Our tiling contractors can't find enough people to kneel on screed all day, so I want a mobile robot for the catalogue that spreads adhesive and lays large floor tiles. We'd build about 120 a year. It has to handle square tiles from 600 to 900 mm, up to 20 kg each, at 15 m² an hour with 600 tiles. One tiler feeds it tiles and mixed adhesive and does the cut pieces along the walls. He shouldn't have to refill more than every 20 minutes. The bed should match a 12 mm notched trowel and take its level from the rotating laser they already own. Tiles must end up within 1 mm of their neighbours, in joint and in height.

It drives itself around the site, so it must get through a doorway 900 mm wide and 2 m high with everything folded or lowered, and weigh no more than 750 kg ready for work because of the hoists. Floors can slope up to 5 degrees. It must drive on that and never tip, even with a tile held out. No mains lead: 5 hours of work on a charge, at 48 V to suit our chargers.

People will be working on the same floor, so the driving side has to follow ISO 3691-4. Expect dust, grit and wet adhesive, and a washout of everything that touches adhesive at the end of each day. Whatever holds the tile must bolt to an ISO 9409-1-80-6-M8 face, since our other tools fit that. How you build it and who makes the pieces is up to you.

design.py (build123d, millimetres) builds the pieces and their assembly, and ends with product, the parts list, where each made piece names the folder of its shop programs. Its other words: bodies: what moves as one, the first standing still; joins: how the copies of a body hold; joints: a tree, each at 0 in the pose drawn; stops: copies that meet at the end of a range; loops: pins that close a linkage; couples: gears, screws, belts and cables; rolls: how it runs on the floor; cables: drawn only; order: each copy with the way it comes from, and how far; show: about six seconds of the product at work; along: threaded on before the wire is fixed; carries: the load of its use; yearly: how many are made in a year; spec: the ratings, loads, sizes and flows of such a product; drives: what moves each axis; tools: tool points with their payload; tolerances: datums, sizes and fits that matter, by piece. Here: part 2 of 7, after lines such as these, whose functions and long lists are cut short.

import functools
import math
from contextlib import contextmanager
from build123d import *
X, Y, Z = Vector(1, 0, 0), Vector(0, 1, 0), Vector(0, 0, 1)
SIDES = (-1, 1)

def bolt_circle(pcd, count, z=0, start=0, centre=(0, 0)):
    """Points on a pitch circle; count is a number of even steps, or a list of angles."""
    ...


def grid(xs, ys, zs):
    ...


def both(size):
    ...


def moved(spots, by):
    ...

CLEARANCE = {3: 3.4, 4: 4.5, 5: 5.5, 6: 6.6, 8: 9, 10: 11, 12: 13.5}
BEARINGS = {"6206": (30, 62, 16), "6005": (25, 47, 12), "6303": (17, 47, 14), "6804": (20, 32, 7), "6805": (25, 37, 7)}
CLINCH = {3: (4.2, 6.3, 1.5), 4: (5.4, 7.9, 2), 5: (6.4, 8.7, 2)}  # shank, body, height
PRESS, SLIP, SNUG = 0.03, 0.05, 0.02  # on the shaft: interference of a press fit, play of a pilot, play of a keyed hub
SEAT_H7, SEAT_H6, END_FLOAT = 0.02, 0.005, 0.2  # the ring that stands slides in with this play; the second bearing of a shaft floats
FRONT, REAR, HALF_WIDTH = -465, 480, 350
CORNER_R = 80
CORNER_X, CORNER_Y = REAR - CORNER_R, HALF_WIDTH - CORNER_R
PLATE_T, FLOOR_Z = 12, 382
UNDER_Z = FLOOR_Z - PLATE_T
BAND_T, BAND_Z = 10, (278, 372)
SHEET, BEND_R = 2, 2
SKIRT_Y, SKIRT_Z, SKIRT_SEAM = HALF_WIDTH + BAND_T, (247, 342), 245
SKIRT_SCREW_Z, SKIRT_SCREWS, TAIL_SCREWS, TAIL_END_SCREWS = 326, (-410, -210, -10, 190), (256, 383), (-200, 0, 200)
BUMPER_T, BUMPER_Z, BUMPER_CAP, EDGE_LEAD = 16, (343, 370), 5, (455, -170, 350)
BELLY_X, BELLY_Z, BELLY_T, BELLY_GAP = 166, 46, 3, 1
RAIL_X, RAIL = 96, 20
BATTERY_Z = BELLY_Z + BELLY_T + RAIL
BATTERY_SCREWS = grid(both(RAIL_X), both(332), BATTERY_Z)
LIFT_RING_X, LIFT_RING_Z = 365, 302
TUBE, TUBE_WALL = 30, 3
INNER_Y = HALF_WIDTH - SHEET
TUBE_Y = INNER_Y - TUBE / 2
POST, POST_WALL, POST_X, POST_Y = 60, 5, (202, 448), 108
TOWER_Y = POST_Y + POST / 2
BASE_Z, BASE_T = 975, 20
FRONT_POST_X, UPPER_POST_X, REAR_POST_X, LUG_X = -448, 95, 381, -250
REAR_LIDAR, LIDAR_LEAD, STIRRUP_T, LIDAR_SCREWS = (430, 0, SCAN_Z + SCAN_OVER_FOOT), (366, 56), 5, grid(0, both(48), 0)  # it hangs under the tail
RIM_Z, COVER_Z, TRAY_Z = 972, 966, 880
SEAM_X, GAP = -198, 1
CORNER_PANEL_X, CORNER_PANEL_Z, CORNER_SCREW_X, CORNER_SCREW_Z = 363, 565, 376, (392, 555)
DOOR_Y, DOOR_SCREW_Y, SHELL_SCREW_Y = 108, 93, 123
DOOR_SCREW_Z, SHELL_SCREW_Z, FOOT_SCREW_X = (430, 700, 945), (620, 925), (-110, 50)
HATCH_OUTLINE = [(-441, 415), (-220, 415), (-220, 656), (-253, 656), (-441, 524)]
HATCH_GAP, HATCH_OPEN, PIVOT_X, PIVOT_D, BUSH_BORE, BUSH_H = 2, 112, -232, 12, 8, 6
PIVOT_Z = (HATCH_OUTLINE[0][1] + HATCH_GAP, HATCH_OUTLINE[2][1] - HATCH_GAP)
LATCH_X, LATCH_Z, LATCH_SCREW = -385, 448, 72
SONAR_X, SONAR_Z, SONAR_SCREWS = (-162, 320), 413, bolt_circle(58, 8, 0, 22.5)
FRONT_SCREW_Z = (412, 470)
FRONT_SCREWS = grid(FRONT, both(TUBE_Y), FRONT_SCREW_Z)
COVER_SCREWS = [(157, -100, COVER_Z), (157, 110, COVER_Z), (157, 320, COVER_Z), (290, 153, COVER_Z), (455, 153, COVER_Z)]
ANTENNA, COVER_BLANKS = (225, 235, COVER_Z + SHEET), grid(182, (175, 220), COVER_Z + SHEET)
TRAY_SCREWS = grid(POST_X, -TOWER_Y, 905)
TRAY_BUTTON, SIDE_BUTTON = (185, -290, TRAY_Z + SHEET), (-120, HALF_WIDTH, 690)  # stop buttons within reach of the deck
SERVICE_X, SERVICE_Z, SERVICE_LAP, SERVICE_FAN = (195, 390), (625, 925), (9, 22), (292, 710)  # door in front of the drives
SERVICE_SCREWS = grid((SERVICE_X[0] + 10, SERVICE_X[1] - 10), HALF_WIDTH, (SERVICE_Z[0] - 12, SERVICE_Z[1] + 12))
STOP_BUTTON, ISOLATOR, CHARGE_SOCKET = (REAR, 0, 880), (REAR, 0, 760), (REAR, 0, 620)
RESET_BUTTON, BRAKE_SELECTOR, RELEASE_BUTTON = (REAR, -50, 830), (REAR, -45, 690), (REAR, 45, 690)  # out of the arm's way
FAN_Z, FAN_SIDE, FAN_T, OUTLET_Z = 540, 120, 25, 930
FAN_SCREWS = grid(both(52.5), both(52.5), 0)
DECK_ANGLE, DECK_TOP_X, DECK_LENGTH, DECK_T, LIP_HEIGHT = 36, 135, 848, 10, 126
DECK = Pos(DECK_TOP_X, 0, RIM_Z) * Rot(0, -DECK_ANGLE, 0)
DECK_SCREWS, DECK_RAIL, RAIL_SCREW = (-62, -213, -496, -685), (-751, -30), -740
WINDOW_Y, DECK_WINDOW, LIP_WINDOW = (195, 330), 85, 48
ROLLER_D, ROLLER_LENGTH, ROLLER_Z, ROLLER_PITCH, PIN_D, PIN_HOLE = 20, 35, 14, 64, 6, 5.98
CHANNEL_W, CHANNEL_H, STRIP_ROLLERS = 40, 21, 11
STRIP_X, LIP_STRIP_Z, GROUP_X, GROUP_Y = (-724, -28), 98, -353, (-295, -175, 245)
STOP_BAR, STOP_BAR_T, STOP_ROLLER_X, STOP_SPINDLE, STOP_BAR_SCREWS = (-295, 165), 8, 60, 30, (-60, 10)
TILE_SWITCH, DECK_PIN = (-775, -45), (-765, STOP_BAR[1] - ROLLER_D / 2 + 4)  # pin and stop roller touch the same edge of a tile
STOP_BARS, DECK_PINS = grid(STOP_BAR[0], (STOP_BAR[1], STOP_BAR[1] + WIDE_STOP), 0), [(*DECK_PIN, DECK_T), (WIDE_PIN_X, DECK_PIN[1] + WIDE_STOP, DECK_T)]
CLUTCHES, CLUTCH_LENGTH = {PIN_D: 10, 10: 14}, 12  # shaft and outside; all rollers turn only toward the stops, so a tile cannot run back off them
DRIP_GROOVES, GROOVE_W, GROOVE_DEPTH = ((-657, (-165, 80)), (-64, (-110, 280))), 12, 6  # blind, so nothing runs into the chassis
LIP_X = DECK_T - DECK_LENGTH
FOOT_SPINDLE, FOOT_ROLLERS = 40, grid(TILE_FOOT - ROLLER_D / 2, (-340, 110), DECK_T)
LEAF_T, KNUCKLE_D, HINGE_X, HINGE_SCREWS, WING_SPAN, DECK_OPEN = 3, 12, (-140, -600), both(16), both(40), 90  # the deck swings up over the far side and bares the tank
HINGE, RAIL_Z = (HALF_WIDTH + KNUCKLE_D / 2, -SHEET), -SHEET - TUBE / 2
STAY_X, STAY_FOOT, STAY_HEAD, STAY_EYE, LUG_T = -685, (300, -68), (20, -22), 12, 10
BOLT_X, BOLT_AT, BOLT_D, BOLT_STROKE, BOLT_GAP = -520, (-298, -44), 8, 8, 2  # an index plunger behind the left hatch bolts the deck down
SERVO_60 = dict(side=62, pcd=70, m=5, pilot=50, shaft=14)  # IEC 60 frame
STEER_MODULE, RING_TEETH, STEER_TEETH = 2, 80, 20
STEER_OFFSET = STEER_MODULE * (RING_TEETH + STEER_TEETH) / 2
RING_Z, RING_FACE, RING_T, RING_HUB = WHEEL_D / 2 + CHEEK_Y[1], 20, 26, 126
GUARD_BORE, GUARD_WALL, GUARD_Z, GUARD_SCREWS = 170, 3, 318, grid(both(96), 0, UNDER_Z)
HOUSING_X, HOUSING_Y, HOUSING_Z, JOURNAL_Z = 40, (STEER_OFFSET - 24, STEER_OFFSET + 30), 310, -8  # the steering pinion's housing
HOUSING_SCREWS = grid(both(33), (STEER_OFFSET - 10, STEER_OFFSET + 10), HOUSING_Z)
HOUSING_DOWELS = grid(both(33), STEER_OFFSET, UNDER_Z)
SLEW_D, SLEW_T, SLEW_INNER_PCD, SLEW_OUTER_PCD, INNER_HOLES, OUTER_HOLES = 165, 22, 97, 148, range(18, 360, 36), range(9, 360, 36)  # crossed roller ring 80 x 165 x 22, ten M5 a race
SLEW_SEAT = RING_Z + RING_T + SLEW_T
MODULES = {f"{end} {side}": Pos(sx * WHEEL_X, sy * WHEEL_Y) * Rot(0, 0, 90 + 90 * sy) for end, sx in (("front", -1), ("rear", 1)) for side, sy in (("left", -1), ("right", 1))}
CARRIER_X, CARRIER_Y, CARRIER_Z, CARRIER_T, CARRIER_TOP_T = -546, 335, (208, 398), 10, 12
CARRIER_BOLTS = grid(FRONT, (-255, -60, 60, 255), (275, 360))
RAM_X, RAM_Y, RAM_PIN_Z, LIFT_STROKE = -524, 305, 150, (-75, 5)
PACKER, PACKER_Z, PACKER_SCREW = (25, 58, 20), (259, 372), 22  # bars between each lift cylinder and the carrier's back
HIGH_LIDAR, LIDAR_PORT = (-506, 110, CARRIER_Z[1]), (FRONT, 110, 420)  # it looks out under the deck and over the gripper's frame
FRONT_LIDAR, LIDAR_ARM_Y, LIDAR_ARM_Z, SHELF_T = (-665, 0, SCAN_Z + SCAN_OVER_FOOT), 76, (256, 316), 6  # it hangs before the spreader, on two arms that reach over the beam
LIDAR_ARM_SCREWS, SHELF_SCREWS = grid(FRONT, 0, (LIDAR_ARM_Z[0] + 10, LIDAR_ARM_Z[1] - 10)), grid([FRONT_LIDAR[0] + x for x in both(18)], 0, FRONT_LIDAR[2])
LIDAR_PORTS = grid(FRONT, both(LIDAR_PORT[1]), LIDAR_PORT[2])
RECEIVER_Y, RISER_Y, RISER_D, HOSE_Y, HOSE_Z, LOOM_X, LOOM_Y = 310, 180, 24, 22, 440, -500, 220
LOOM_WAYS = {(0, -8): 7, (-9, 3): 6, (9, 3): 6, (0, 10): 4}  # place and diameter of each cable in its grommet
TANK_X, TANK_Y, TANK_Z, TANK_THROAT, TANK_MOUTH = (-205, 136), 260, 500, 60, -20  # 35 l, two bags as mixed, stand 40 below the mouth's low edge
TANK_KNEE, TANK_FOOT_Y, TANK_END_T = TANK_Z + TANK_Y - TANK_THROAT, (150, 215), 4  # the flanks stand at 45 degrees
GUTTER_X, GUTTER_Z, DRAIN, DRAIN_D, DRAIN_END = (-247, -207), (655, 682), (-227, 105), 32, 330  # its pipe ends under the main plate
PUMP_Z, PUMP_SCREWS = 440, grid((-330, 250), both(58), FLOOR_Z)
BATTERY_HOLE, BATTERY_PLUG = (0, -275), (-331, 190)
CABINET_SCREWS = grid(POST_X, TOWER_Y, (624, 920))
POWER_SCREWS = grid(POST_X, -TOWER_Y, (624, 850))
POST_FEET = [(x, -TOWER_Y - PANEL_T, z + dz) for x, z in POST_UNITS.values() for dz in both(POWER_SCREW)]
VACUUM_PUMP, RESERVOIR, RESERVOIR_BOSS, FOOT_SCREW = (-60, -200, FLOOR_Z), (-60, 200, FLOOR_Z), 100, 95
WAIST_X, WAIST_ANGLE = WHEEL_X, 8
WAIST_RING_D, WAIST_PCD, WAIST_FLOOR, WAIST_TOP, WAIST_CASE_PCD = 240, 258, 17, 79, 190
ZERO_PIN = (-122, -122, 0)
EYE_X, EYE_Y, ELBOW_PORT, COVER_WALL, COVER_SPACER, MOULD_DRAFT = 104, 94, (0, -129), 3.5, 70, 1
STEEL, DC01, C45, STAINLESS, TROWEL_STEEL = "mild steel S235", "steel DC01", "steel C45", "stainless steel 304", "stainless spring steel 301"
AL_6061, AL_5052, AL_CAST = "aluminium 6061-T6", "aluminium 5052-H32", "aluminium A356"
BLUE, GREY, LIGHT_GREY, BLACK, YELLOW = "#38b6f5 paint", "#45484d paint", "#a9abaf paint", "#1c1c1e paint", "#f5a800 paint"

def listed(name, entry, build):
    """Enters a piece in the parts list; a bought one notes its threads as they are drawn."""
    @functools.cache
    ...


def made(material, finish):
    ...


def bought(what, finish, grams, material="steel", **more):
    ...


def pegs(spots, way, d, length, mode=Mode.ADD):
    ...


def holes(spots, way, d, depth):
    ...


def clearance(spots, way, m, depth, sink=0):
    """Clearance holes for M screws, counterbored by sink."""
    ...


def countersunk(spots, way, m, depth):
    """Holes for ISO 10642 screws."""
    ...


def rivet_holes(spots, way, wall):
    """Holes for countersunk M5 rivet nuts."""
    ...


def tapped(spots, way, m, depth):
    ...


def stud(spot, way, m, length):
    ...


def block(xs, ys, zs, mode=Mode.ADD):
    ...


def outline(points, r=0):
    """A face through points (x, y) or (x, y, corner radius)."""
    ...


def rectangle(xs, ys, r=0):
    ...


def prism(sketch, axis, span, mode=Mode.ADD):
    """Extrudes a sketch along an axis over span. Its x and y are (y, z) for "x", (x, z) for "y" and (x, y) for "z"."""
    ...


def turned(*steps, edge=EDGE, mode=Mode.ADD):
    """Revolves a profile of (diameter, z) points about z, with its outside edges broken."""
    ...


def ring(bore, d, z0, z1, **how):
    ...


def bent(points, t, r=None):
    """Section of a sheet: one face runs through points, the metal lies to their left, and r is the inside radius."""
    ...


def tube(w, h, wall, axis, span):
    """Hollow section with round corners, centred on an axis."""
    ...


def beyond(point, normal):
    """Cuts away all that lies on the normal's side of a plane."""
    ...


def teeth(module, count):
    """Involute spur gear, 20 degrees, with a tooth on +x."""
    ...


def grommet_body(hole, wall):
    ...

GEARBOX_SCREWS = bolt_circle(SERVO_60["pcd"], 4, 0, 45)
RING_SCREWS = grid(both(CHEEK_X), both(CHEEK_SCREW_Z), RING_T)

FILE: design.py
@made(AL_6061, "aluminium")
def make_pinion_housing():
    """Shuts the steering pinion in, and carries its lower end."""
    seat, (_, outer, width) = RING_Z + JOURNAL_Z, BEARINGS["6805"]
    with BuildPart() as housing:
        prism(rectangle(both(HOUSING_X), HOUSING_Y, 3), "z", (HOUSING_Z, UNDER_Z))
        holes([(0, 0, seat + width)], Z, GUARD_BORE, UNDER_Z)
        holes([(0, STEER_OFFSET, seat + width)], Z, STEER_MODULE * (STEER_TEETH + 5), UNDER_Z)
        holes([(0, STEER_OFFSET, seat - END_FLOAT)], Z, outer + SEAT_H7, width + END_FLOAT)
        holes([(0, STEER_OFFSET, seat)], -Z, outer - 4, 2)
        clearance(HOUSING_SCREWS, Z, 6, UNDER_Z - HOUSING_Z)
        holes(HOUSING_DOWELS, -Z, 5, 12)
    return housing.part


GUARD_FLARE = 2 * (UNDER_Z - GUARD_Z) * math.tan(math.radians(MOULD_DRAFT))


def steering_guard_skin():
    outer = GUARD_BORE + 2 * GUARD_WALL
    with BuildPart() as skin:
        revolve(Plane.XZ * outline([(0, GUARD_Z), (outer / 2, GUARD_Z, 4), ((outer + GUARD_FLARE) / 2, UNDER_Z), (0, UNDER_Z)]), Axis.Z)
        extrude(Pos(0, 0, UNDER_Z) * rectangle(both(GUARD_SCREWS[-1][0] + 9), both(11), 6), 4, -Z, taper=MOULD_DRAFT)
        extrude(Pos(0, 0, UNDER_Z) * rectangle(both(6), (-outer / 2 - 1, 0)), 4, -Z, taper=MOULD_DRAFT)  # flat for the gate
    return skin.part


def steering_guard_room():
    floor = GUARD_Z + GUARD_WALL
    with BuildPart() as room:
        revolve(Plane.XZ * outline([(0, GUARD_Z), (66, GUARD_Z), (66.1, floor), (GUARD_BORE / 2, floor, 1), ((GUARD_BORE + GUARD_FLARE) / 2, UNDER_Z), (0, UNDER_Z)]), Axis.Z)
        extrude(Pos(0, 0, GUARD_Z) * rectangle(both(HOUSING_X + 0.5), (HOUSING_Y[0] - 0.5, STEER_OFFSET)), UNDER_Z - GUARD_Z, Z, taper=-MOULD_DRAFT)
        pegs(GUARD_SCREWS, -Z, CLEARANCE[5], 4)
        add(steering_guard_skin(), mode=Mode.INTERSECT)
    return room.part


@made("ABS", "#2a2c30 plastic")
def make_steering_guard():
    with BuildPart() as guard:
        add(steering_guard_skin())
        add(steering_guard_room(), mode=Mode.SUBTRACT)
    return guard.part


@bought("NYLON M6", "#e4e4e0 plastic", 0.2, "PA6")
def make_sealing_washer():
    with BuildPart() as washer:
        ring(6.4, 12, 0, 1.6, edge=0)
    return washer.part


@made(C45, "blackened steel")
def make_steering_gear():
    with BuildPart() as gear:
        prism(teeth(STEER_MODULE, RING_TEETH), "z", (0, RING_FACE))
        pegs([(0, 0, RING_FACE)], Z, RING_HUB, RING_T - RING_FACE)
        pegs([(0, 0, RING_T)], Z, 80 - SLIP, 3)  # pilot in the slewing ring
        holes([(0, 0, 0)], Z, 74, RING_T + 3)
        countersunk(RING_SCREWS, -Z, 8, RING_T)
        tapped(bolt_circle(SLEW_INNER_PCD, INNER_HOLES, RING_T), -Z, 5, 15)
    return gear.part


SLEWING_RING = "crossed roller slewing ring 80 x 165 x 22, sealed"


@bought(SLEWING_RING, "steel", 1100)
def make_slewing_ring_inner():
    with BuildPart() as race:
        turned((80, 0), (120, 0), (120, 6), (130, 11), (120, 16), (120, SLEW_T - 1), (80, SLEW_T - 1))
        clearance(bolt_circle(SLEW_INNER_PCD, INNER_HOLES, SLEW_T - 1), -Z, 5, SLEW_T, 6)
    return race.part


@bought(SLEWING_RING, "steel", 1500)
def make_slewing_ring_outer():
    with BuildPart() as race:
        turned((120.1, 1), (SLEW_D - SLIP, 1), (SLEW_D - SLIP, SLEW_T), (120.1, SLEW_T), (120.1, 16), (130.1, 11), (120.1, 6))
        tapped(bolt_circle(SLEW_OUTER_PCD, OUTER_HOLES, SLEW_T), -Z, 5, SLEW_T - 1)
    return race.part


# ---------------------------------------------------------------- Welded frame
def under_deck(x, drop=0):
    """Height at x of the plane that lies drop below the deck's underside."""
    return RIM_Z + (x - DECK_TOP_X) * math.tan(math.radians(DECK_ANGLE)) - drop / math.cos(math.radians(DECK_ANGLE))


def on_deck(x, y, z):
    return tuple((DECK * Pos(x, y, z)).position)


def in_modules(spots):
    return [tuple((place * Pos(p)).position) for place in MODULES.values() for p in spots]


def plan(front, out):
    """The chassis from above, grown by out."""
    return outline([(front, -HALF_WIDTH - out), (REAR + out, -HALF_WIDTH - out, CORNER_R + out), (REAR + out, HALF_WIDTH + out, CORNER_R + out), (front, HALF_WIDTH + out)])


def wrap(front, out, t):
    """A strip that runs round the rear, out from the shell's face."""
    return bent([(front, HALF_WIDTH + out), (REAR + out, HALF_WIDTH + out), (REAR + out, -HALF_WIDTH - out), (front, -HALF_WIDTH - out)], t, CORNER_R + out)


DECK_UP = Vector(on_deck(0, 0, 1)) - Vector(on_deck(0, 0, 0))
PANEL_SCREWS = [on_deck(RAIL_SCREW, 0, RAIL_Z)[::2], (LUG_X, FLOOR_Z + 15)]
HINGE_HOLES = [x + dx for x in HINGE_X for dx in HINGE_SCREWS]
SLEW_SCREWS = bolt_circle(SLEW_OUTER_PCD, [a for a in OUTER_HOLES if abs(a - 90) > 20], FLOOR_Z)  # the tenth hole lies under the steering motor
STEER_SINK = SLEW_SEAT - UNDER_Z + 5.5
STEER_SCREWS = moved(GEARBOX_SCREWS, Vector(0, STEER_OFFSET, UNDER_Z))
TANK_SCREWS = grid((TANK_X[0] - 20, TANK_X[1] + 20), both(sum(TANK_FOOT_Y) / 2), FLOOR_Z)
FOOT_SCREWS = grid(FOOT_SCREW_X, both(TUBE_Y), FLOOR_Z)
UNIT_SCREWS = [tuple(Vector(p) + X * dx) for p in (VACUUM_PUMP, RESERVOIR) for dx in both(FOOT_SCREW)]


@made(STEEL, GREY)
def make_main_plate():
    """The seats of the slewing rings, the pilots of the steering motors and the dowel holes are cut after welding."""
    with BuildPart() as plate:
        prism(plan(FRONT + BAND_T, 0), "z", (UNDER_Z, FLOOR_Z))
        holes(in_modules([(0, 0, UNDER_Z)]), Z, 124, PLATE_T)  # drive motors
        holes(in_modules([(0, 0, UNDER_Z)]), Z, SLEW_D, SLEW_SEAT - UNDER_Z)
        holes(in_modules([(0, STEER_OFFSET, UNDER_Z)]) + [(*BATTERY_HOLE, UNDER_Z)], Z, SERVO_60["pilot"], PLATE_T)
        holes(in_modules(HOUSING_DOWELS), Z, 5, PLATE_T)
        holes([(*EDGE_LEAD[:2], UNDER_Z)], Z, 14, PLATE_T)
        holes([(*LIDAR_LEAD, UNDER_Z)], Z, 20, PLATE_T)
        holes([(*DRAIN, UNDER_Z)], Z, DRAIN_D + 8, PLATE_T)
        clearance(in_modules(SLEW_SCREWS), -Z, 5, PLATE_T)
        clearance(in_modules(STEER_SCREWS), Z, 5, PLATE_T, STEER_SINK)
        tapped(TANK_SCREWS + PUMP_SCREWS, -Z, 8, PLATE_T)
        clearance(FOOT_SCREWS, -Z, 5, PLATE_T)
        tapped(UNIT_SCREWS, -Z, 5, PLATE_T)
        tapped(in_modules(GUARD_SCREWS), Z, 5, PLATE_T)
        tapped(in_modules(moved(HOUSING_SCREWS, Z * (UNDER_Z - HOUSING_Z))), Z, 6, PLATE_T)
    return plate.part


@made(STEEL, GREY)
def make_lidar_stirrup():
    x, _, z = REAR_LIDAR
    with BuildPart() as stirrup:
        prism(bent([(-74, UNDER_Z), (-74, z), (74, z), (74, UNDER_Z)], STIRRUP_T), "x", (x - 30, x + 30))
        tapped(moved(LIDAR_SCREWS, Vector(REAR_LIDAR)), Z, 5, STIRRUP_T)
    return stirrup.part


@made(STEEL, GREY)
def make_rim_band():
    with BuildPart() as band:
        prism(wrap(FRONT, 0, BAND_T), "z", BAND_Z)
        for side in SIDES:
            tapped(grid(SKIRT_SCREWS + TAIL_SCREWS, side * SKIRT_Y, SKIRT_SCREW_Z), Y * -side, 5, BAND_T)
            tapped(grid(both(LIFT_RING_X), side * SKIRT_Y, LIFT_RING_Z), Y * -side, 10, BAND_T)
        tapped(grid(REAR + BAND_T, TAIL_END_SCREWS, SKIRT_SCREW_Z), -X, 5, BAND_T)
        holes([(REAR, *EDGE_LEAD[1:])], X, 11, BAND_T)  # lead of the safety edge
    return band.part


@made(STEEL, GREY)
def make_front_beam():
    with BuildPart() as beam:
        block((FRONT, FRONT + BAND_T), both(HALF_WIDTH), (SKIRT_Z[0], FLOOR_Z))
        tapped(CARRIER_BOLTS, X, 8, BAND_T)
    return beam.part


@made(STEEL, GREY)
def make_belly_half():
    with BuildPart() as box:  # two halves, as the brake can't fold so deep a box
        prism(bent([(0, BELLY_Z), (BELLY_X, BELLY_Z), (BELLY_X, UNDER_Z)], BELLY_T), "y", both(SKIRT_Y))
        for side in SIDES:
            block(both(BELLY_X), (side * (HALF_WIDTH - BELLY_GAP), side * SKIRT_Y), (BAND_Z[0] - BELLY_GAP, UNDER_Z), Mode.SUBTRACT)  # room for the rim band
    return box.part


@made(STEEL, GREY)
def make_battery_rail():
    with BuildPart() as rail:
        block(both(RAIL / 2), both(SKIRT_Y), (0, RAIL))
        tapped([(0, y, RAIL) for x, y, _ in BATTERY_SCREWS if x > 0], -Z, 8, RAIL)
        for side in SIDES:
            tapped([(0, side * SKIRT_Y, RAIL / 2)], Y * -side, 5, 14)
    return rail.part


def tower_post():
    """The left and the right post are drilled alike."""
    tube(POST, POST, POST_WALL, "z", (FLOOR_Z, BASE_Z - BASE_T))
    for side in SIDES:
        spots = [(0, side * POST / 2, z) for z in sorted({p[2] for p in CABINET_SCREWS + POWER_SCREWS + POST_FEET + TRAY_SCREWS})]
        tapped(spots, Y * -side, 5, POST_WALL)


@made(STEEL, GREY)
def make_front_tower_post():
    with BuildPart() as post:
        tower_post()
    return post.part


@made(STEEL, GREY)
def make_rear_tower_post():
    with BuildPart() as post:
        tower_post()
        tapped(grid(POST / 2, both(POST_Y - DOOR_SCREW_Y), DOOR_SCREW_Z + SHELL_SCREW_Z + CORNER_SCREW_Z), -X, 5, POST_WALL)
    return post.part


@made(STEEL, GREY)
def make_arm_base_plate():
    with BuildPart() as plate:
        prism(rectangle((POST_X[0] - POST / 2 - WAIST_X, POST_X[1] + POST / 2 - WAIST_X), both(TOWER_Y), 3), "z", (-BASE_T, 0))
        holes([(0, 0, 0)], -Z, 100, BASE_T)  # pilot of the waist ring
        tapped(bolt_circle(WAIST_PCD, 12, 0, 15) + [ZERO_PIN], -Z, 8, BASE_T)
    return plate.part


@made(STEEL, GREY)
def make_deck_rail():
    with BuildPart() as rail:
        tube(TUBE, TUBE, TUBE_WALL, "x", (DECK_RAIL[0] - TUBE, DECK_RAIL[1]))
        beyond((DECK_RAIL[0], 0, 0), (-DECK_UP.Z, 0, -DECK_UP.X))
        for side in SIDES:
            rivet_holes([(RAIL_SCREW, side * TUBE / 2, 0)], Y * -side, TUBE_WALL)
        rivet_holes(grid(DECK_SCREWS, 0, TUBE / 2), -Z, TUBE_WALL)
        rivet_holes(grid(HINGE_HOLES, TUBE / 2, 0), -Y, TUBE_WALL)  # hinges on the far rail, the deck's switch on the near one
    return rail.part


STAY_LUG_X = (STAY_X + STAY_EYE / 2, STAY_X + STAY_EYE / 2 + LUG_T)


@made(STEEL, GREY)
def make_rail_lug():
    (y, z), top = STAY_FOOT, RAIL_Z - TUBE / 2
    with BuildPart() as lug:
        prism(outline([(INNER_Y - 5, top), (INNER_Y - TUBE, top), (y - 14, z + 6, 6), (y - 14, z - 14, 6), (y + 16, z - 14, 6)]), "x", STAY_LUG_X)
        tapped([(STAY_LUG_X[0], y, z)], X, 8, LUG_T)
    return lug.part


@made(STEEL, GREY)
def make_bolt_lug():
    (y, z), rail, low = BOLT_AT, TUBE - INNER_Y, RAIL_Z - TUBE / 2
    with BuildPart() as lug:
        prism(outline([(rail, low + TUBE - 5), (rail, low + 5), (rail + 4, z - 15, 6), (y + 15, z - 15, 6), (y + 15, z + 8, 6)]), "x", (BOLT_X - LUG_T, BOLT_X))
        tapped([(BOLT_X, y, z)], -X, 12, LUG_T)
    return lug.part


def deck_post(x):
    """An upright under the deck rail, mitred to it."""
    tube(TUBE, TUBE, TUBE_WALL, "z", (FLOOR_Z, RIM_Z))
    beyond((0, 0, under_deck(x, SHEET + TUBE)), DECK_UP)


@made(STEEL, GREY)
def make_front_post():
    with BuildPart() as post:
        deck_post(FRONT_POST_X)
        rivet_holes(grid(-TUBE / 2, 0, FRONT_SCREW_Z), X, TUBE_WALL)
    return post.part


@made(STEEL, GREY)
def make_upper_post():
    with BuildPart() as post:
        deck_post(UPPER_POST_X)
    return post.part


def rear_post(top):
    tube(TUBE, TUBE, TUBE_WALL, "z", (FLOOR_Z, top))
    for side in SIDES:
        rivet_holes(grid(CORNER_SCREW_X - REAR_POST_X, side * TUBE / 2, CORNER_SCREW_Z), Y * -side, TUBE_WALL)


@made(STEEL, GREY)
def make_rear_post():
    with BuildPart() as post:
        rear_post(TRAY_Z)
    return post.part


@made(STEEL, GREY)
def make_short_rear_post():
    with BuildPart() as post:  # ends below the service door
        rear_post(CORNER_PANEL_Z + 15)
    return post.part


@made(STEEL, GREY)
def make_panel_lug():
    with BuildPart() as lug:
        tube(TUBE, TUBE, TUBE_WALL, "z", (0, 24))
        rivet_holes([(0, -TUBE / 2, PANEL_SCREWS[1][1] - FLOOR_Z)], Y, TUBE_WALL)
    return lug.part


@made(STEEL, GREY)
def make_cross_tube():
    with BuildPart() as bar:
        tube(TUBE, TUBE, TUBE_WALL, "y", (-TOWER_Y + 1, INNER_Y - 1))
        rivet_holes([(0, y, TUBE / 2) for _, y, _ in COVER_SCREWS[:3]], -Z, TUBE_WALL)
    return bar.part


@made(STEEL, GREY)
def make_top_tube():
    with BuildPart() as bar:
        tube(TUBE, TUBE, TUBE_WALL, "x", (POST_X[0] - POST / 2, REAR - 4))
        rivet_holes([(x, 0, TUBE / 2) for x, _, _ in COVER_SCREWS[3:]], -Z, TUBE_WALL)
    return bar.part


# ---------------------------------------------------------------- Skirts and shell
BELLY_SCREWS = grid(both(RAIL_X), 0, BATTERY_Z - RAIL / 2)


@made(DC01, GREY)
def make_side_skirt():
    low, high = SKIRT_Z
    with BuildPart() as skirt:
        prism(outline([(-SKIRT_SEAM, high), (-SKIRT_SEAM, low), (-BELLY_X, low, 5), (-BELLY_X, BELLY_Z, 4), (BELLY_X, BELLY_Z, 4), (BELLY_X, low, 5), (SKIRT_SEAM, low), (SKIRT_SEAM, high)]), "y", (0, SHEET))
        clearance(grid(SKIRT_SCREWS[1:], 0, SKIRT_SCREW_Z) + BELLY_SCREWS, Y, 5, SHEET)
    return skirt.part


@made(DC01, GREY)
def make_nose_skirt():
    with BuildPart() as skirt:
        block((FRONT, -SKIRT_SEAM - GAP), (0, SHEET), SKIRT_Z)
        clearance([(SKIRT_SCREWS[0], 0, SKIRT_SCREW_Z)], Y, 5, SHEET)
        clearance([(-LIFT_RING_X, 0, LIFT_RING_Z)], Y, 10, SHEET)
    return skirt.part


@made(DC01, GREY)
def make_tail_skirt():
    with BuildPart() as skirt:
        prism(wrap(SKIRT_SEAM + GAP, BAND_T, SHEET), "z", SKIRT_Z)
        for side in SIDES:
            clearance(grid(TAIL_SCREWS, side * SKIRT_Y, SKIRT_SCREW_Z), Y * side, 5, SHEET)
            clearance([(LIFT_RING_X, side * SKIRT_Y, LIFT_RING_Z)], Y * side, 10, SHEET)
        clearance(grid(REAR + BAND_T, TAIL_END_SCREWS, SKIRT_SCREW_Z), X, 5, SHEET)
    return skirt.part


@bought("safety edge 27 x 16, EPDM, self-adhesive, with contact strip", "#161616 rubber", 1100, "rubber EPDM")
def make_bumper():
    with BuildPart() as bumper:
        prism(wrap(FRONT + BUMPER_CAP, BAND_T, BUMPER_T), "z", BUMPER_Z)
        fillet([e for e in bumper.edges() if e.bounding_box().size.Z < 1 and (abs(e.center().Y) > SKIRT_Y + BUMPER_T - 1 or math.hypot(e.center().X - CORNER_X, max(abs(e.center().Y) - CORNER_Y, 0)) > CORNER_R + BAND_T + BUMPER_T - 1 and e.center().X > CORNER_X)], 3)
    return bumper.part


@bought("end cap for safety edge 27 x 16", "stainless steel", 8, STAINLESS)
def make_bumper_cap():
    with BuildPart() as cap:
        prism(rectangle((0, BUMPER_T), BUMPER_Z, 3), "x", (FRONT, FRONT + BUMPER_CAP))
    return cap.part


@bought("swivel lifting ring M10, 0.63 t", YELLOW, 420)
def make_lifting_ring():
    with BuildPart() as hoist:  # swivel and bail are one piece
        turned((10.5, 0), (38, 0), (38, 8), (34, 12), (34, 32), (10.5, 32), edge=2)
        prism(outline([(-4, 10), (-4, 32), (-30, 32, 8), (-30, 10, 8)]), "x", both(17))
        holes([(0, 0, 0)], Z, 10.5, 32)
        with BuildLine(Plane.XY.offset(21)) as bail:
            FilletPolyline((5, -19), (27, -19), (27, -70), (-27, -70), (-27, -19), (-5, -19), radius=12)
        with BuildSketch(Plane((5, -19, 21), z_dir=X)):
            Circle(5.5)
        sweep(path=bail.wire())
    return hoist.part


def deck_flange(xs):
    """The near wall's top edge, folded inward under the deck between xs on the slope."""
    with BuildPart(mode=Mode.PRIVATE) as flange:
        prism(bent([(-HALF_WIDTH + TUBE, 0), (-HALF_WIDTH, 0), (-HALF_WIDTH, -10)], SHEET), "x", xs)
        clearance([(x, -TUBE_Y, 0) for x in DECK_SCREWS if xs[0] < x < xs[1]], -Z, 5, SHEET)
    add(DECK * flange.part)


@functools.cache
def shell_side():
    fold = SHEET + BEND_R
    with BuildPart() as shell:
        prism(bent([(SEAM_X + GAP / 2, -HALF_WIDTH), (REAR, -HALF_WIDTH), (REAR, -DOOR_Y - GAP)], SHEET, CORNER_R - SHEET), "z", (FLOOR_Z + 0.5, RIM_Z))
        beyond(on_deck(0, 0, -0.5), DECK_UP)
        add(DECK * Solid.make_box(384, 10, 10, Plane((-400, -HALF_WIDTH - 1, -fold - 2))), mode=Mode.SUBTRACT)
        deck_flange((-398, -18))
        block((FOOT_SCREW_X[0] - 22, FOOT_SCREW_X[-1] + 22), (-HALF_WIDTH, -INNER_Y), (FLOOR_Z, FLOOR_Z + fold + 2), Mode.SUBTRACT)
        prism(bent([(-HALF_WIDTH, FLOOR_Z + 10), (-HALF_WIDTH, FLOOR_Z), (-HALF_WIDTH + TUBE, FLOOR_Z)], SHEET), "x", (FOOT_SCREW_X[0] - 20, FOOT_SCREW_X[-1] + 20))
        holes(grid(FOOT_SCREW_X, -TUBE_Y, FLOOR_Z), Z, CLINCH[5][0], SHEET)
        block((CORNER_PANEL_X - GAP, REAR), (-HALF_WIDTH, 0), (FLOOR_Z, CORNER_PANEL_Z + GAP), Mode.SUBTRACT)
        clearance(grid(REAR, -SHELL_SCREW_Y, SHELL_SCREW_Z), -X, 5, SHEET)
        for x in SONAR_X:
            holes([(x, -HALF_WIDTH, SONAR_Z)], Y, 20, SHEET)
            holes([(x + dx, -HALF_WIDTH, SONAR_Z + dz) for dx, dz, _ in SONAR_SCREWS], Y, CLINCH[3][0], SHEET)
    return shell.part


@functools.cache
def front_side_panel():
    left, right, fold = FRONT, SEAM_X - GAP / 2, SHEET + BEND_R
    with BuildPart() as panel:
        prism(outline([(left, FLOOR_Z + 0.5), (right, FLOOR_Z + 0.5), (right, under_deck(right, 0.5)), (left, under_deck(left, 0.5))]), "y", (-HALF_WIDTH, -INNER_Y))
        add(DECK * Solid.make_box(294, 10, 10, Plane((-722, -HALF_WIDTH - 1, -fold - 2))), mode=Mode.SUBTRACT)
        deck_flange((-720, -430))
        prism(outline(HATCH_OUTLINE, 4), "y", (-HALF_WIDTH, -INNER_Y), Mode.SUBTRACT)
        clearance([(x, -HALF_WIDTH, z) for x, z in PANEL_SCREWS], Y, 5, SHEET)
    return panel.part


def other_side(part, hinge_x):
    add(part)
    mirror(about=Plane.XZ, mode=Mode.REPLACE)
    clearance([on_deck(hinge_x + dx, HALF_WIDTH, RAIL_Z) for dx in HINGE_SCREWS], -Y, 5, SHEET)


@made(DC01, BLUE)
def make_left_shell():
    return shell_side()


@made(DC01, BLUE)
def make_right_shell():
    side = shell_side()
    with BuildPart() as shell:
        other_side(side, HINGE_X[0])
        prism(rectangle(SERVICE_X, SERVICE_Z, 10), "y", (INNER_Y, HALF_WIDTH), Mode.SUBTRACT)
        holes(SERVICE_SCREWS, -Y, CLINCH[5][0], SHEET)
        holes([SIDE_BUTTON], -Y, 22.5, SHEET)
    return shell.part


def vents(face, rows):
    """Slots through a door, inward from the plane face; rows are (height on it, length, count)."""
    for z, length, count in rows:
        with BuildSketch(face) as slots, Locations((0, z)), GridLocations(1, 9, 1, count):
            SlotOverall(length, 5)
        extrude(slots.sketch, -SHEET, mode=Mode.SUBTRACT)


REAR_FAN, SIDE_FAN = Plane((REAR, 0, FAN_Z), Y, X), Plane((SERVICE_FAN[0], HALF_WIDTH + SHEET, SERVICE_FAN[1]), -X, Y)


def fan_holes(face):
    clearance([face.from_local_coords(p) for p in FAN_SCREWS], -face.z_dir, 4, SHEET)

@made(DC01, BLUE)
def make_service_door():
    (left, right), (low, high), (side, end) = SERVICE_X, SERVICE_Z, SERVICE_LAP
    with BuildPart() as door:  # air is blown onto the lower row of drives, and leaves beside the upper one
        prism(rectangle((left - side, right + side), (low - end, high + end), 6), "y", (HALF_WIDTH, HALF_WIDTH + SHEET))
        clearance(SERVICE_SCREWS, Y, 5, SHEET)
        vents(SIDE_FAN, ((0, 92, 10), (172, 160, 8)))
        fan_holes(SIDE_FAN)
    return door.part


@made(DC01, BLUE)
def make_left_front_panel():
    return front_side_panel()


@made(DC01, BLUE)
def make_right_front_panel():
    side = front_side_panel()
    with BuildPart() as panel:
        other_side(side, HINGE_X[1])
    return panel.part


CORNER_MID = sum(CORNER_SCREW_Z) / 2


@made(DC01, BLUE)
def make_corner_panel():
    with BuildPart() as panel:
        prism(bent([(CORNER_PANEL_X, -HALF_WIDTH), (REAR, -HALF_WIDTH), (REAR, -DOOR_Y - GAP)], SHEET, CORNER_R - SHEET), "z", both(CORNER_PANEL_Z - CORNER_MID))
        clearance(grid(CORNER_SCREW_X, -HALF_WIDTH, both(CORNER_SCREW_Z[1] - CORNER_MID)), Y, 5, SHEET)
        clearance(grid(REAR, -SHELL_SCREW_Y, both(CORNER_SCREW_Z[1] - CORNER_MID)), -X, 5, SHEET)
    return panel.part


@made(DC01, BLUE)
def make_rear_door():
    with BuildPart() as door:
        block((REAR - SHEET, REAR), both(DOOR_Y), (FLOOR_Z + 0.5, RIM_Z))
        clearance(grid(REAR, both(DOOR_SCREW_Y), DOOR_SCREW_Z), -X, 5, SHEET)
        holes([STOP_BUTTON, ISOLATOR, CHARGE_SOCKET, RESET_BUTTON, BRAKE_SELECTOR, RELEASE_BUTTON], -X, 22.5, SHEET)
        vents(REAR_FAN, ((0, 92, 10), (OUTLET_Z - FAN_Z, 140, 5)))  # air comes in at the fan, and leaves under the arm's base
        fan_holes(REAR_FAN)
    return door.part


@bought("filter fan 24 V 5 W, 120 x 120 x 25, with finger guard", "black plastic", 190, "PBT-GF30 V0")
def make_fan():
    with BuildPart() as fan:
        prism(rectangle(both(FAN_SIDE / 2), both(FAN_SIDE / 2), 5), "z", (0, FAN_T))
        holes([(0, 0, 0)], Z, FAN_SIDE - 4, FAN_T)
        pegs([(0, 0, 2)], Z, 45, FAN_T - 2)
        with Locations((0, 0, FAN_T - 1)), GridLocations(10, 1, 11, 1):
            Box(2, FAN_SIDE, 2)
        clearance(FAN_SCREWS, Z, 4, FAN_T)
    return fan.part


@made(DC01, BLUE)
def make_nose_panel():
    with BuildPart() as panel:
        block((FRONT, FRONT + SHEET), both(INNER_Y - 0.5), (FLOOR_Z + 0.5, under_deck(FRONT, 5)))
        clearance(FRONT_SCREWS, X, 5, SHEET)
        holes(grid(FRONT, both(HOSE_Y) + both(LOOM_Y), HOSE_Z), X, 36, SHEET)
        holes(LIDAR_PORTS, X, 20, SHEET)
    return panel.part


@made(DC01, BLUE)
def make_top_cover():
    front, notch, back = DECK_TOP_X + 2, POST_X[0] - POST / 2 - GAP, REAR - SHEET - 0.5
    with BuildPart() as cover:
        prism(outline([(front, -TOWER_Y), (notch, -TOWER_Y), (notch, TOWER_Y + GAP), (back, TOWER_Y + GAP), (back, INNER_Y - 0.5, CORNER_R - SHEET), (front, INNER_Y - 0.5)]), "z", (COVER_Z, COVER_Z + SHEET))
        clearance(COVER_SCREWS, Z, 5, SHEET)
        holes([ANTENNA], -Z, 12.5, SHEET)
        clearance(COVER_BLANKS, -Z, 4, SHEET)
    return cover.part


@made(DC01, BLUE)
def make_tray():
    """A closed pan for hand tools over the power panel; its seams are filled with sealant."""
    front, back, wall = DECK_TOP_X + 5, REAR - SHEET - 0.5, -TOWER_Y
    with BuildPart() as tray:
        prism(bent([(-INNER_Y + 0.5, TRAY_Z), (wall, TRAY_Z), (wall, COVER_Z + SHEET)], SHEET), "x", (front, back))
        prism(outline([(front, 0), (front, -INNER_Y + 0.5), (back, -INNER_Y + 0.5, CORNER_R - SHEET), (back, 0)]), "z", (TRAY_Z, RIM_Z), Mode.INTERSECT)
        block((front, front + 8), (wall - SHEET - BEND_R - 2, -INNER_Y), (TRAY_Z, TRAY_Z + 10), Mode.SUBTRACT)
        prism(bent([(front, RIM_Z - 12), (front, TRAY_Z), (front + 10, TRAY_Z)], SHEET), "y", (wall - SHEET - BEND_R - 4, -INNER_Y + 0.5))
        clearance(TRAY_SCREWS, -Y, 5, SHEET)
        holes([TRAY_BUTTON], -Z, 22.5, SHEET)
    return tray.part


@made(DC01, BLUE)
def make_hatch():
    with BuildPart() as hatch:
        with BuildSketch(Plane.XZ.offset(-SHEET / 2)):
            add(outline(HATCH_OUTLINE, 4))
            offset(amount=-HATCH_GAP)
        extrude(amount=SHEET)
        holes([(LATCH_X, -SHEET / 2, LATCH_Z)], Y, 19, SHEET)
        clearance([(LATCH_X + LATCH_SCREW, -SHEET / 2, LATCH_Z)], Y, 4, SHEET)
    return hatch.part


@made(STEEL, BLUE)
def make_hatch_pivot():
    (low, high), end = PIVOT_Z, BUSH_BORE - 0.3
    with BuildPart() as pin:
        turned((0, low - BUSH_H), (end, low - BUSH_H), (end, low), (PIVOT_D, low), (PIVOT_D, high), (end, high), (end, high + BUSH_H), (0, high + BUSH_H), edge=0.3)
    return pin.part


@made(STEEL, BLUE)
def make_pivot_bush():
    with BuildPart() as bush:
        ring(BUSH_BORE, PIVOT_D, 0, BUSH_H, edge=0.3)
    return bush.part


CAM_LATCH = "keyed cam latch with escutcheon 117 x 28"


@bought(CAM_LATCH, "black plastic", 60, "PA6-GF30")
def make_latch_plate():
    with BuildPart() as plate:
        with BuildSketch(), Locations((31, 0)):
            SlotOverall(117, 28)
        extrude(amount=7)
        fillet(plate.edges().group_by(Axis.Z)[-1], 2)
        pegs([(0, 0, 0)], -Z, 18.8, SHEET)
        holes([(0, 0, 7)], -Z, 12.1, 7 + SHEET)
        clearance([(LATCH_SCREW, 0, 7)], -Z, 4, 7, 3)
    return plate.part


@bought(CAM_LATCH, "#3a3f47 paint", 70, "zinc")
def make_latch_key():
    with BuildPart() as key:
        turned((0, -SHEET - 0.2), (12, -SHEET - 0.2), (12, 7.1), (18, 7.1), (18, 26), (0, 26), edge=1)
        block(both(4), both(4), (-SHEET - 0.2, -SHEET - 3.2))
        with Locations(Rot(0, 0, 35)):
            add(extrude(Plane.XY.offset(26) * outline([(-9, 8), (9, 8), (9, -38), (3, -56), (-6, -52), (-9, -38)], 2.5), 4, mode=Mode.PRIVATE))
        tapped([(0, 0, -SHEET - 3.2)], Z, 4, 12)
    return key.part


@made(STAINLESS, "stainless steel")
def make_latch_cam():
    with BuildPart() as cam:
        prism(rectangle(both(10), (-48, 10), 6), "z", (-3, 0))
        block(both(4.1), both(4.1), (-3, 0), Mode.SUBTRACT)
    return cam.part


@bought("slit grommet that grips four cables, for a 36 hole in 2 mm sheet", "black rubber", 9, "rubber EPDM")
def make_loom_grommet():
    with BuildPart() as entry:
        grommet_body(36, SHEET)
        for place, d in LOOM_WAYS.items():
            holes([(*place, -2)], Z, d, SHEET + 4)
    return entry.part


@bought("washer ISO 7093 M4, 12 x 1", "steel", 1)
def make_cam_washer():
    with BuildPart() as washer:
        ring(4.3, 12, 0, 1, edge=0)
    return washer.part


@bought("flanged ultrasonic safety range sensor 24 V 1 W, PL d, two OSSD outputs, IP67", "stainless steel", 190, "stainless steel 304")
def make_range_sensor():
    with BuildPart() as sensor:
        turned((0, -14), (18, -14), (18, 0), (67, 0), (67, 4), (51, 4), (51, 17), (0, 17), edge=1.2)
        clearance(SONAR_SCREWS, Z, 3, 4)
    return sensor.part


@bought("radio antenna 2.4 GHz, M12 stud", "black plastic", 60, "ABS")
def make_antenna():
    with BuildPart() as antenna:
        turned((0, 0), (30, 0), (30, 18), (24, 24), (24, 96), (0, 96), edge=3)
        stud((0, 0, 0), -Z, 12, 12)
    return antenna.part


def panel_nut(m, across):
    prism(outline([p[:2] for p in bolt_circle(across, 6)]), "z", (0, 5))
    tapped([(0, 0, 0)], Z, m, 5)


@bought("thin nut M12", "steel", 8)
def make_antenna_nut():
    with BuildPart() as nut:
        panel_nut(12, 21)
    return nut.part


@bought("panel nut M22 x 1.5", "black plastic", 4, "PA6")
def make_panel_nut():
    with BuildPart() as nut:
        panel_nut(22, 34)
    return nut.part


@bought("emergency stop button 22 mm, 2 NC contacts 24 V 3 A, IP67 with panel seal", "#d0201a plastic", 60, "PC")
def make_stop_button():
    with BuildPart() as button:
        turned((0, 0), (30, 0), (30, 6), (20, 6), (20, 14), (40, 14), (40, 20), (30, 25), (0, 25))
        stud((0, 0, 0), -Z, 22, 12)
        pegs([(0, 0, -12)], -Z, 20, 28)
    return button.part


def panel_switch():
    """Bezel, neck and contact block of a 22 mm switch."""
    ring(0, 30, 0, 8, edge=1)
    stud((0, 0, 0), -Z, 22, 12)
    pegs([(0, 0, -12)], -Z, 20, 28)


@bought("push button 22 mm, spring return, 2 NO contacts 60 V 3 A, IP67 with panel seal", "#1c5fc0 plastic", 40, "PC")
def make_push_button():
    with BuildPart() as button:
        panel_switch()
        ring(0, 22, 8, 11, edge=1)
    return button.part


@bought("key selector switch 22 mm, off and five detents, 60 V 3 A, IP67 with panel seal", "black plastic", 70, "PC")
def make_brake_selector():
    with BuildPart() as switch:  # waist, shoulder, elbow, wrist or wheels
        panel_switch()
        prism(rectangle(both(2), both(11), 1.5), "z", (8, 26))
    return switch.part


ISOLATOR_UNIT, ISOLATOR_DEPTH = "battery isolator switch 48 V 200 A, 22 mm neck, with removable key", 48


@bought(ISOLATOR_UNIT, "black plastic", 260, "PA6-GF30 V0")
def make_isolator():
    with BuildPart() as switch:
        ring(0, 58, -SHEET - ISOLATOR_DEPTH, -SHEET, edge=2)
        stud((0, 0, -SHEET), Z, 22, SHEET + 9)
    return switch.part


@bought(ISOLATOR_UNIT, "#d0201a plastic", 20, "PA6-GF30 V0")
def make_isolator_key():
    with BuildPart() as key:
        ring(0, 20, 9, 13)
        prism(rectangle(both(5), both(24), 4), "z", (13, 25))
    return key.part


@bought("charge socket 48 V 40 A, keyed, 22 mm", "black plastic", 70, "PA6-GF30 V0")
def make_charge_socket():
    with BuildPart() as socket:
        turned((0, 0), (36, 0), (36, 16), (28, 16), (28, 4), (0, 4))
        stud((0, 0, 0), -Z, 22, 12)
        pegs([(0, 0, -12)], -Z, 20, 18)
    return socket.part


# ---------------------------------------------------------------- Deck
def channel_screws(rollers):
    return grid(0, both(ROLLER_PITCH * (rollers - 2) / 2), 0) + grid(0, both(ROLLER_PITCH * 1.5), 0) if rollers > 2 else grid(both(9), 0, 0)


def roller_places(rollers):
    return [ROLLER_PITCH * (k - (rollers - 1) / 2) for k in range(rollers)]


DECK_LUG_SCREWS = grid(sum(STAY_LUG_X) / 2, [STAY_HEAD[0] + y for y in both(16)], DECK_T)


def deck_grooves():
    with BuildPart() as grooves:
        for x, ys in DRIP_GROOVES:
            with BuildSketch(Plane.XY.offset(DECK_T - GROOVE_DEPTH)), Locations((x, sum(ys) / 2)):
                SlotOverall(ys[1] - ys[0], GROOVE_W, 90)
            extrude(amount=GROOVE_DEPTH)
    return grooves.part


@made(AL_5052, LIGHT_GREY)
def make_deck():
    with BuildPart() as deck:
        block((-DECK_LENGTH, 0), both(HALF_WIDTH), (0, DECK_T))
        for side in SIDES:
            prism(rectangle((LIP_X + 6, LIP_X + DECK_WINDOW), [side * y for y in WINDOW_Y], 3), "z", (0, DECK_T), Mode.SUBTRACT)
        add(deck_grooves(), mode=Mode.SUBTRACT)
        holes(grid(DECK_SCREWS, both(TUBE_Y), 0), Z, 13, DECK_T)  # they drop over the screws of the side panels
        spots = [(x + sx, sy, 0) for x in STRIP_X for sx, sy, _ in channel_screws(STRIP_ROLLERS)] + [(GROUP_X + sx, y, 0) for y in GROUP_Y for sx, _, _ in channel_screws(2)]
        spots += [p for x in STOP_BAR_SCREWS for p in moved(STOP_BARS, X * x)] + [(TILE_SWITCH[0], TILE_SWITCH[1] + y, 0) for y in both(22)]
        tapped(spots, Z, 5, DECK_T)
        tapped(grid([x + dx for x in HINGE_X for dx in WING_SPAN], HALF_WIDTH, DECK_T / 2), -Y, 5, 18)
        tapped(FOOT_ROLLERS, -Z, 8, DECK_T)
        countersunk(DECK_LUG_SCREWS, -Z, 5, DECK_T)
        tapped(DECK_PINS, -Z, 6, DECK_T)
        clearance(moved(STOP_BARS, X * STOP_ROLLER_X), Z, 10, DECK_T)  # room for the end of the stop roller's screw
        holes([(TILE_SWITCH[0], TILE_SWITCH[1], 0)], Z, 14, DECK_T)
    return deck.part


@made(AL_5052, LIGHT_GREY)
def make_deck_lug():
    y, z = STAY_HEAD
    with BuildPart() as lug:
        prism(outline([(y - 30, 0), (y - 12, z - 13, 6), (y + 12, z - 13, 6), (y + 30, 0)]), "x", STAY_LUG_X)
        tapped(moved(DECK_LUG_SCREWS, -Z * DECK_T), -Z, 5, 15)
        tapped([(STAY_LUG_X[0], y, z)], X, 8, LUG_T)
    return lug.part


@made(AL_5052, LIGHT_GREY)
def make_deck_keeper():
    (y, z), face = BOLT_AT, BOLT_X + BOLT_GAP
    with BuildPart() as keeper:
        prism(outline([(y - 14, 0), (y - 14, z - 14, 6), (y + 14, z - 14, 6), (y + 14, 0)]), "x", (face, face + LUG_T))
        holes([(face, y, z)], X, BOLT_D + 1, LUG_T)
    return keeper.part


DECK_BOLT, BOLT_BODY = "index plunger M12, 8 pin, 8 stroke, sprung, with rest position", 26


@bought(DECK_BOLT, "stainless steel", 25, "stainless steel 303")
def make_deck_bolt_body():
    with BuildPart() as body:  # its spring is left off
        stud((0, 0, 0), -Z, 12, LUG_T)
        prism(outline([p[:2] for p in bolt_circle(19.6, 6)]), "z", (0, BOLT_BODY - LUG_T))
        holes([(0, 0, -LUG_T)], Z, BOLT_D + 0.06, LUG_T + BOLT_STROKE)
        holes([(0, 0, 0)], Z, 5.06, BOLT_BODY)
    return body.part


@bought(DECK_BOLT, "black plastic", 20, "stainless steel 303")
def make_deck_bolt_pin():
    tip, knob = -LUG_T - BOLT_STROKE, BOLT_BODY - LUG_T
    with BuildPart() as pin:
        turned((0, tip), (BOLT_D, tip), (BOLT_D, 0), (5, 0), (5, knob), (16, knob), (16, knob + 10), (25, knob + 14), (25, knob + 20), (0, knob + 20))
    return pin.part


DECK_HINGE, LEAF_W, KNUCKLE_W = "stainless edge hinge 100 x 40 x 3, 6 mm pin", 60, 30
LEAF_SCREWS, WING_SCREWS = grid(HINGE_SCREWS, -KNUCKLE_D / 2 + LEAF_T, RAIL_Z - HINGE[1]), grid(WING_SPAN, LEAF_T - KNUCKLE_D / 2, DECK_T / 2 - HINGE[1])


@bought(DECK_HINGE, "stainless steel", 65, STAINLESS)
def make_hinge_leaf():
    r = KNUCKLE_D / 2
    with BuildPart() as leaf:
        block(both(LEAF_W / 2), (-r, LEAF_T - r), (-28, 0))
        pegs([(-LEAF_W / 2, 0, 0)], X, KNUCKLE_D, LEAF_W)
        block(both(KNUCKLE_W / 2 + 0.1), both(r + 1), both(r + 1), Mode.SUBTRACT)
        pegs([(-LEAF_W / 2, 0, 0)], X, 6, LEAF_W)
        clearance(LEAF_SCREWS, -Y, 5, LEAF_T)
    return leaf.part


@bought(DECK_HINGE, "stainless steel", 40, STAINLESS)
def make_hinge_wing():
    r = KNUCKLE_D / 2
    with BuildPart() as wing:
        block(both(WING_SPAN[1] + 10), (-r, LEAF_T - r), (-HINGE[1], DECK_T - HINGE[1]))
        pegs([(-LEAF_W / 2 - 1, 0, 0)], X, KNUCKLE_D + 0.4, LEAF_W + 2, Mode.SUBTRACT)
        block(both(KNUCKLE_W / 2), (-r, LEAF_T - r), (0, r + 1))
        pegs([(-KNUCKLE_W / 2, 0, 0)], X, KNUCKLE_D, KNUCKLE_W)
        holes([(-KNUCKLE_W / 2, 0, 0)], X, 6.06, KNUCKLE_W)
        clearance(WING_SCREWS, -Y, 5, LEAF_T)
    return wing.part


STAY_SHUT = math.dist(STAY_FOOT, STAY_HEAD)
STAY_STROKE = math.dist(STAY_FOOT, tuple(Vector(HINGE) + (Vector(STAY_HEAD) - Vector(HINGE)).rotate(Axis.Z, -DECK_OPEN))[:2]) - STAY_SHUT
GAS_SPRING, FULL_STROKE, CHAMBER_Z = "gas spring 10/22, 450 N, 150 stroke, with eyes, locks when extended", 150, 28  # shut, the deck's weight beats it by half, and 30 of its stroke are spare
PISTON_Z = tuple(CHAMBER_Z + FULL_STROKE - STAY_STROKE + z for z in (0, 10))


def stay_eye(z):
    pegs([(0.2 - STAY_EYE / 2, 0, z)], X, 20, STAY_EYE - 0.4)
    holes([(-STAY_EYE / 2, 0, z)], X, 10.05, STAY_EYE)


@bought(GAS_SPRING, "black paint", 230)
def make_gas_spring_tube():
    end = PISTON_Z[1] + STAY_STROKE
    with BuildPart() as barrel:
        turned((0, 7), (10, 7), (10, 22), (22, 22), (22, end + 16), (10.06, end + 16), (10.06, end), (18.06, end), (18.06, CHAMBER_Z), (0, CHAMBER_Z), edge=0)
        stay_eye(0)
    return barrel.part


@bought(GAS_SPRING, "chrome", 180)
def make_gas_spring_rod():
    low, high = PISTON_Z
    with BuildPart() as rod:
        turned((0, low), (18, low), (18, high), (10, high), (10, STAY_SHUT - 7), (0, STAY_SHUT - 7), edge=0)
        stay_eye(STAY_SHUT)
    return rod.part


@bought("inductive safety switch 24 V 1 W, PL d, two OSSD outputs, for aluminium", YELLOW, 60, "PBT-GF30")
def make_deck_switch():
    with BuildPart() as switch:
        prism(rectangle(both(25), both(14), 2), "z", (0, 12))
        clearance(grid(HINGE_SCREWS, 0, 0), Z, 5, 12)
    return switch.part


@made(AL_5052, GREY)
def make_deck_lip():
    with BuildPart() as lip:
        block((-DECK_LENGTH, LIP_X), both(HALF_WIDTH), (DECK_T, LIP_HEIGHT))
        for side in SIDES:
            block((-DECK_LENGTH, LIP_X), [side * y for y in WINDOW_Y], (DECK_T, DECK_T + LIP_WINDOW), Mode.SUBTRACT)
        tapped([(LIP_X, y, LIP_STRIP_Z) for _, y, _ in channel_screws(STRIP_ROLLERS)], -X, 5, DECK_T)
    return lip.part


def roller_channel(rollers):
    half = CHANNEL_W / 2
    prism(bent([(-half, CHANNEL_H), (-half, 0), (half, 0), (half, CHANNEL_H)], SHEET), "y", both(roller_places(rollers)[-1] + 20))
    holes(grid(-half, roller_places(rollers), ROLLER_Z), X, PIN_HOLE, CHANNEL_W)
    clearance(channel_screws(rollers), Z, 5, SHEET)


@made(STAINLESS, "stainless steel")
def make_long_channel():
    with BuildPart() as channel:
        roller_channel(STRIP_ROLLERS)
    return channel.part


@made(STAINLESS, "stainless steel")
def make_short_channel():
    with BuildPart() as channel:
        roller_channel(2)
    return channel.part


def clutched_roller(shaft, low, high):
    """It runs on its plain bore; the clutch is pressed against a shoulder in its upper end."""
    seat = high - CLUTCH_LENGTH
    turned((shaft + 0.1, low), (ROLLER_D, low), (ROLLER_D, high), (CLUTCHES[shaft], high), (CLUTCHES[shaft], seat), (shaft + 0.1, seat))


@functools.cache
def roller_clutch(shaft):
    number = f"HF{shaft:02d}{CLUTCH_LENGTH}"

    def build():
        with BuildPart() as part:  # its needles are left off
            ring(shaft + 0.1, CLUTCHES[shaft] + PRESS, -CLUTCH_LENGTH, 0, edge=0.3)
        return part.part
    return listed(f"Roller clutch {number}", {"bought": f"one-way drawn cup roller clutch {number}, corrosion protected", "finish": "steel", "material": "steel", "grams": round(0.45 * shaft)}, build)


@made("stainless steel 303", "stainless steel")
def make_roller():
    with BuildPart() as roller:
        clutched_roller(PIN_D, -ROLLER_LENGTH / 2, ROLLER_LENGTH / 2)
    return roller.part


@made(STAINLESS, "stainless steel")
def make_stop_bar():
    with BuildPart() as bar:
        prism(rectangle(both(85), both(16), 3), "z", (0, STOP_BAR_T))
        clearance(grid(STOP_BAR_SCREWS, 0, 0), Z, 5, STOP_BAR_T)
        tapped([(STOP_ROLLER_X, 0, 0)], Z, 8, STOP_BAR_T)
    return bar.part


@made("stainless steel 303", "stainless steel")
def make_stop_roller():
    with BuildPart() as roller:
        ring(10.2, ROLLER_D, 0, STOP_SPINDLE - 0.5)
    return roller.part


@made("stainless steel 303", "stainless steel")
def make_foot_roller():
    with BuildPart() as roller:
        clutched_roller(10, 0, FOOT_SPINDLE - 0.5)
    return roller.part


@bought("stop pin 8 x 50 with M6 stud and spanner flats", "stainless steel", 21, "stainless steel 303")
def make_stop_pin():
    with BuildPart() as pin:
        ring(0, 8, 0, 50, edge=0.8)
        for side in SIDES:
            block((side * 3.5, side * 4), both(4), (42, 50), Mode.SUBTRACT)
        stud((0, 0, 0), -Z, 6, 9)
    return pin.part


@bought("photoelectric tile sensor 24 V 1 W", "black plastic", 45, "ABS")
def make_tile_sensor():
    with BuildPart() as sensor:
        prism(rectangle(both(12), both(29), 3), "z", (0, 4))
        prism(rectangle(both(14), both(15), 3), "z", (0, 21))
        clearance(grid(0, both(22), 0), Z, 5, 4)
    return sensor.part


# ---------------------------------------------------------------- Carrier and spreader
CARRIER_LID_Z = CARRIER_Z[1] - CARRIER_TOP_T
CARRIER_SIDE_SCREWS = grid((-535, -474), 0, CARRIER_LID_Z + CARRIER_TOP_T / 2) + [(-539, 0, 358)]
CYLINDER_SCREWS, CYLINDER_Y, CYLINDER_BACK = grid(both(14), both(12), 0), CARRIER_Y - RAM_Y, FRONT - CARRIER_T - PACKER[0] - RAM_X
PACKER_SCREWS = [p for side in SIDES for p in grid(FRONT, [side * RAM_Y + y for y in both(PACKER_SCREW)], PACKER_Z)]
CARRIER_FRONT_SCREWS = grid(CARRIER_X, (-240, 0, 240), CARRIER_LID_Z + CARRIER_TOP_T / 2) + grid(CARRIER_X, both(CARRIER_Y + CARRIER_T / 2), 230)


def both_arms(spots):
    return [p for y in both(LIDAR_ARM_Y) for p in moved(spots, Y * y)]


@made(AL_6061, "aluminium")
def make_carrier_back():
    with BuildPart() as plate:
        block((FRONT - CARRIER_T, FRONT), both(CARRIER_Y), (SKIRT_Z[0], CARRIER_LID_Z))
        clearance(CARRIER_BOLTS, -X, 8, CARRIER_T)
        countersunk(PACKER_SCREWS + both_arms(LIDAR_ARM_SCREWS), -X, 6, CARRIER_T)
    return plate.part


@made(AL_6061, "aluminium")
def make_carrier_top():
    with BuildPart() as plate:
        block((CARRIER_X, FRONT), both(CARRIER_Y), (CARRIER_LID_Z, CARRIER_Z[1]))
        for side in SIDES:
            clearance(moved(CYLINDER_SCREWS, Vector(RAM_X, side * RAM_Y, CARRIER_LID_Z)), Z, 5, CARRIER_TOP_T)
            tapped(moved(CARRIER_SIDE_SCREWS[:2], Y * side * CARRIER_Y), Y * -side, 5, 14)
            holes([(LOOM_X, side * LOOM_Y, CARRIER_LID_Z)], Z, 20, CARRIER_TOP_T)
        tapped(CARRIER_FRONT_SCREWS[:3], X, 4, 12)
        tapped(moved(LIDAR_SCREWS, Vector(HIGH_LIDAR)), -Z, 5, CARRIER_TOP_T)
    return plate.part


@made(AL_6061, "aluminium")
def make_cylinder_packer():
    thick, length, high = PACKER
    with BuildPart() as bar:
        block((-thick, 0), both(length / 2), both(high / 2))
        clearance(grid(0, both(PACKER_SCREW), 0), -X, 6, thick)
    return bar.part


@made(AL_6061, "aluminium")
def make_carrier_side():
    with BuildPart() as plate:
        block((CARRIER_X, FRONT), both(CARRIER_T / 2), CARRIER_Z)
        clearance(moved(CARRIER_SIDE_SCREWS, -Y * CARRIER_T / 2), Y, 5, CARRIER_T)
        tapped([(CARRIER_X, 0, CARRIER_FRONT_SCREWS[-1][2])], X, 4, 12)
    return plate.part


@made(AL_5052, "aluminium")
def make_carrier_front():
    with BuildPart() as plate:
        block((CARRIER_X - SHEET, CARRIER_X), both(CARRIER_Y + CARRIER_T), CARRIER_Z)
        clearance(CARRIER_FRONT_SCREWS, -X, 4, SHEET)
        for y in both(LIDAR_ARM_Y):
            prism(rectangle([y + dy for dy in both(CARRIER_T / 2 + 1)], (FRONT_LIDAR[2] + SHELF_T - 2, LIDAR_ARM_Z[1] + 2), 1), "x", (CARRIER_X - SHEET, CARRIER_X), Mode.SUBTRACT)
    return plate.part


@made(AL_6061, "aluminium")
def make_lidar_arm():
    (x, _, foot), (low, high), back = FRONT_LIDAR, LIDAR_ARM_Z, FRONT - CARRIER_T
    seat = foot + SHELF_T
    with BuildPart() as arm:
        prism(outline([(back, high), (CARRIER_X, high, 20), (x - 28, seat + 20, 4), (x - 28, seat), (x + 28, seat), (x + 34, low, 6), (back, low)]), "y", both(CARRIER_T / 2))
        tapped(moved(LIDAR_ARM_SCREWS, -X * CARRIER_T), -X, 6, 20)
        tapped(moved(SHELF_SCREWS, Z * SHELF_T), Z, 5, 14)
    return arm.part
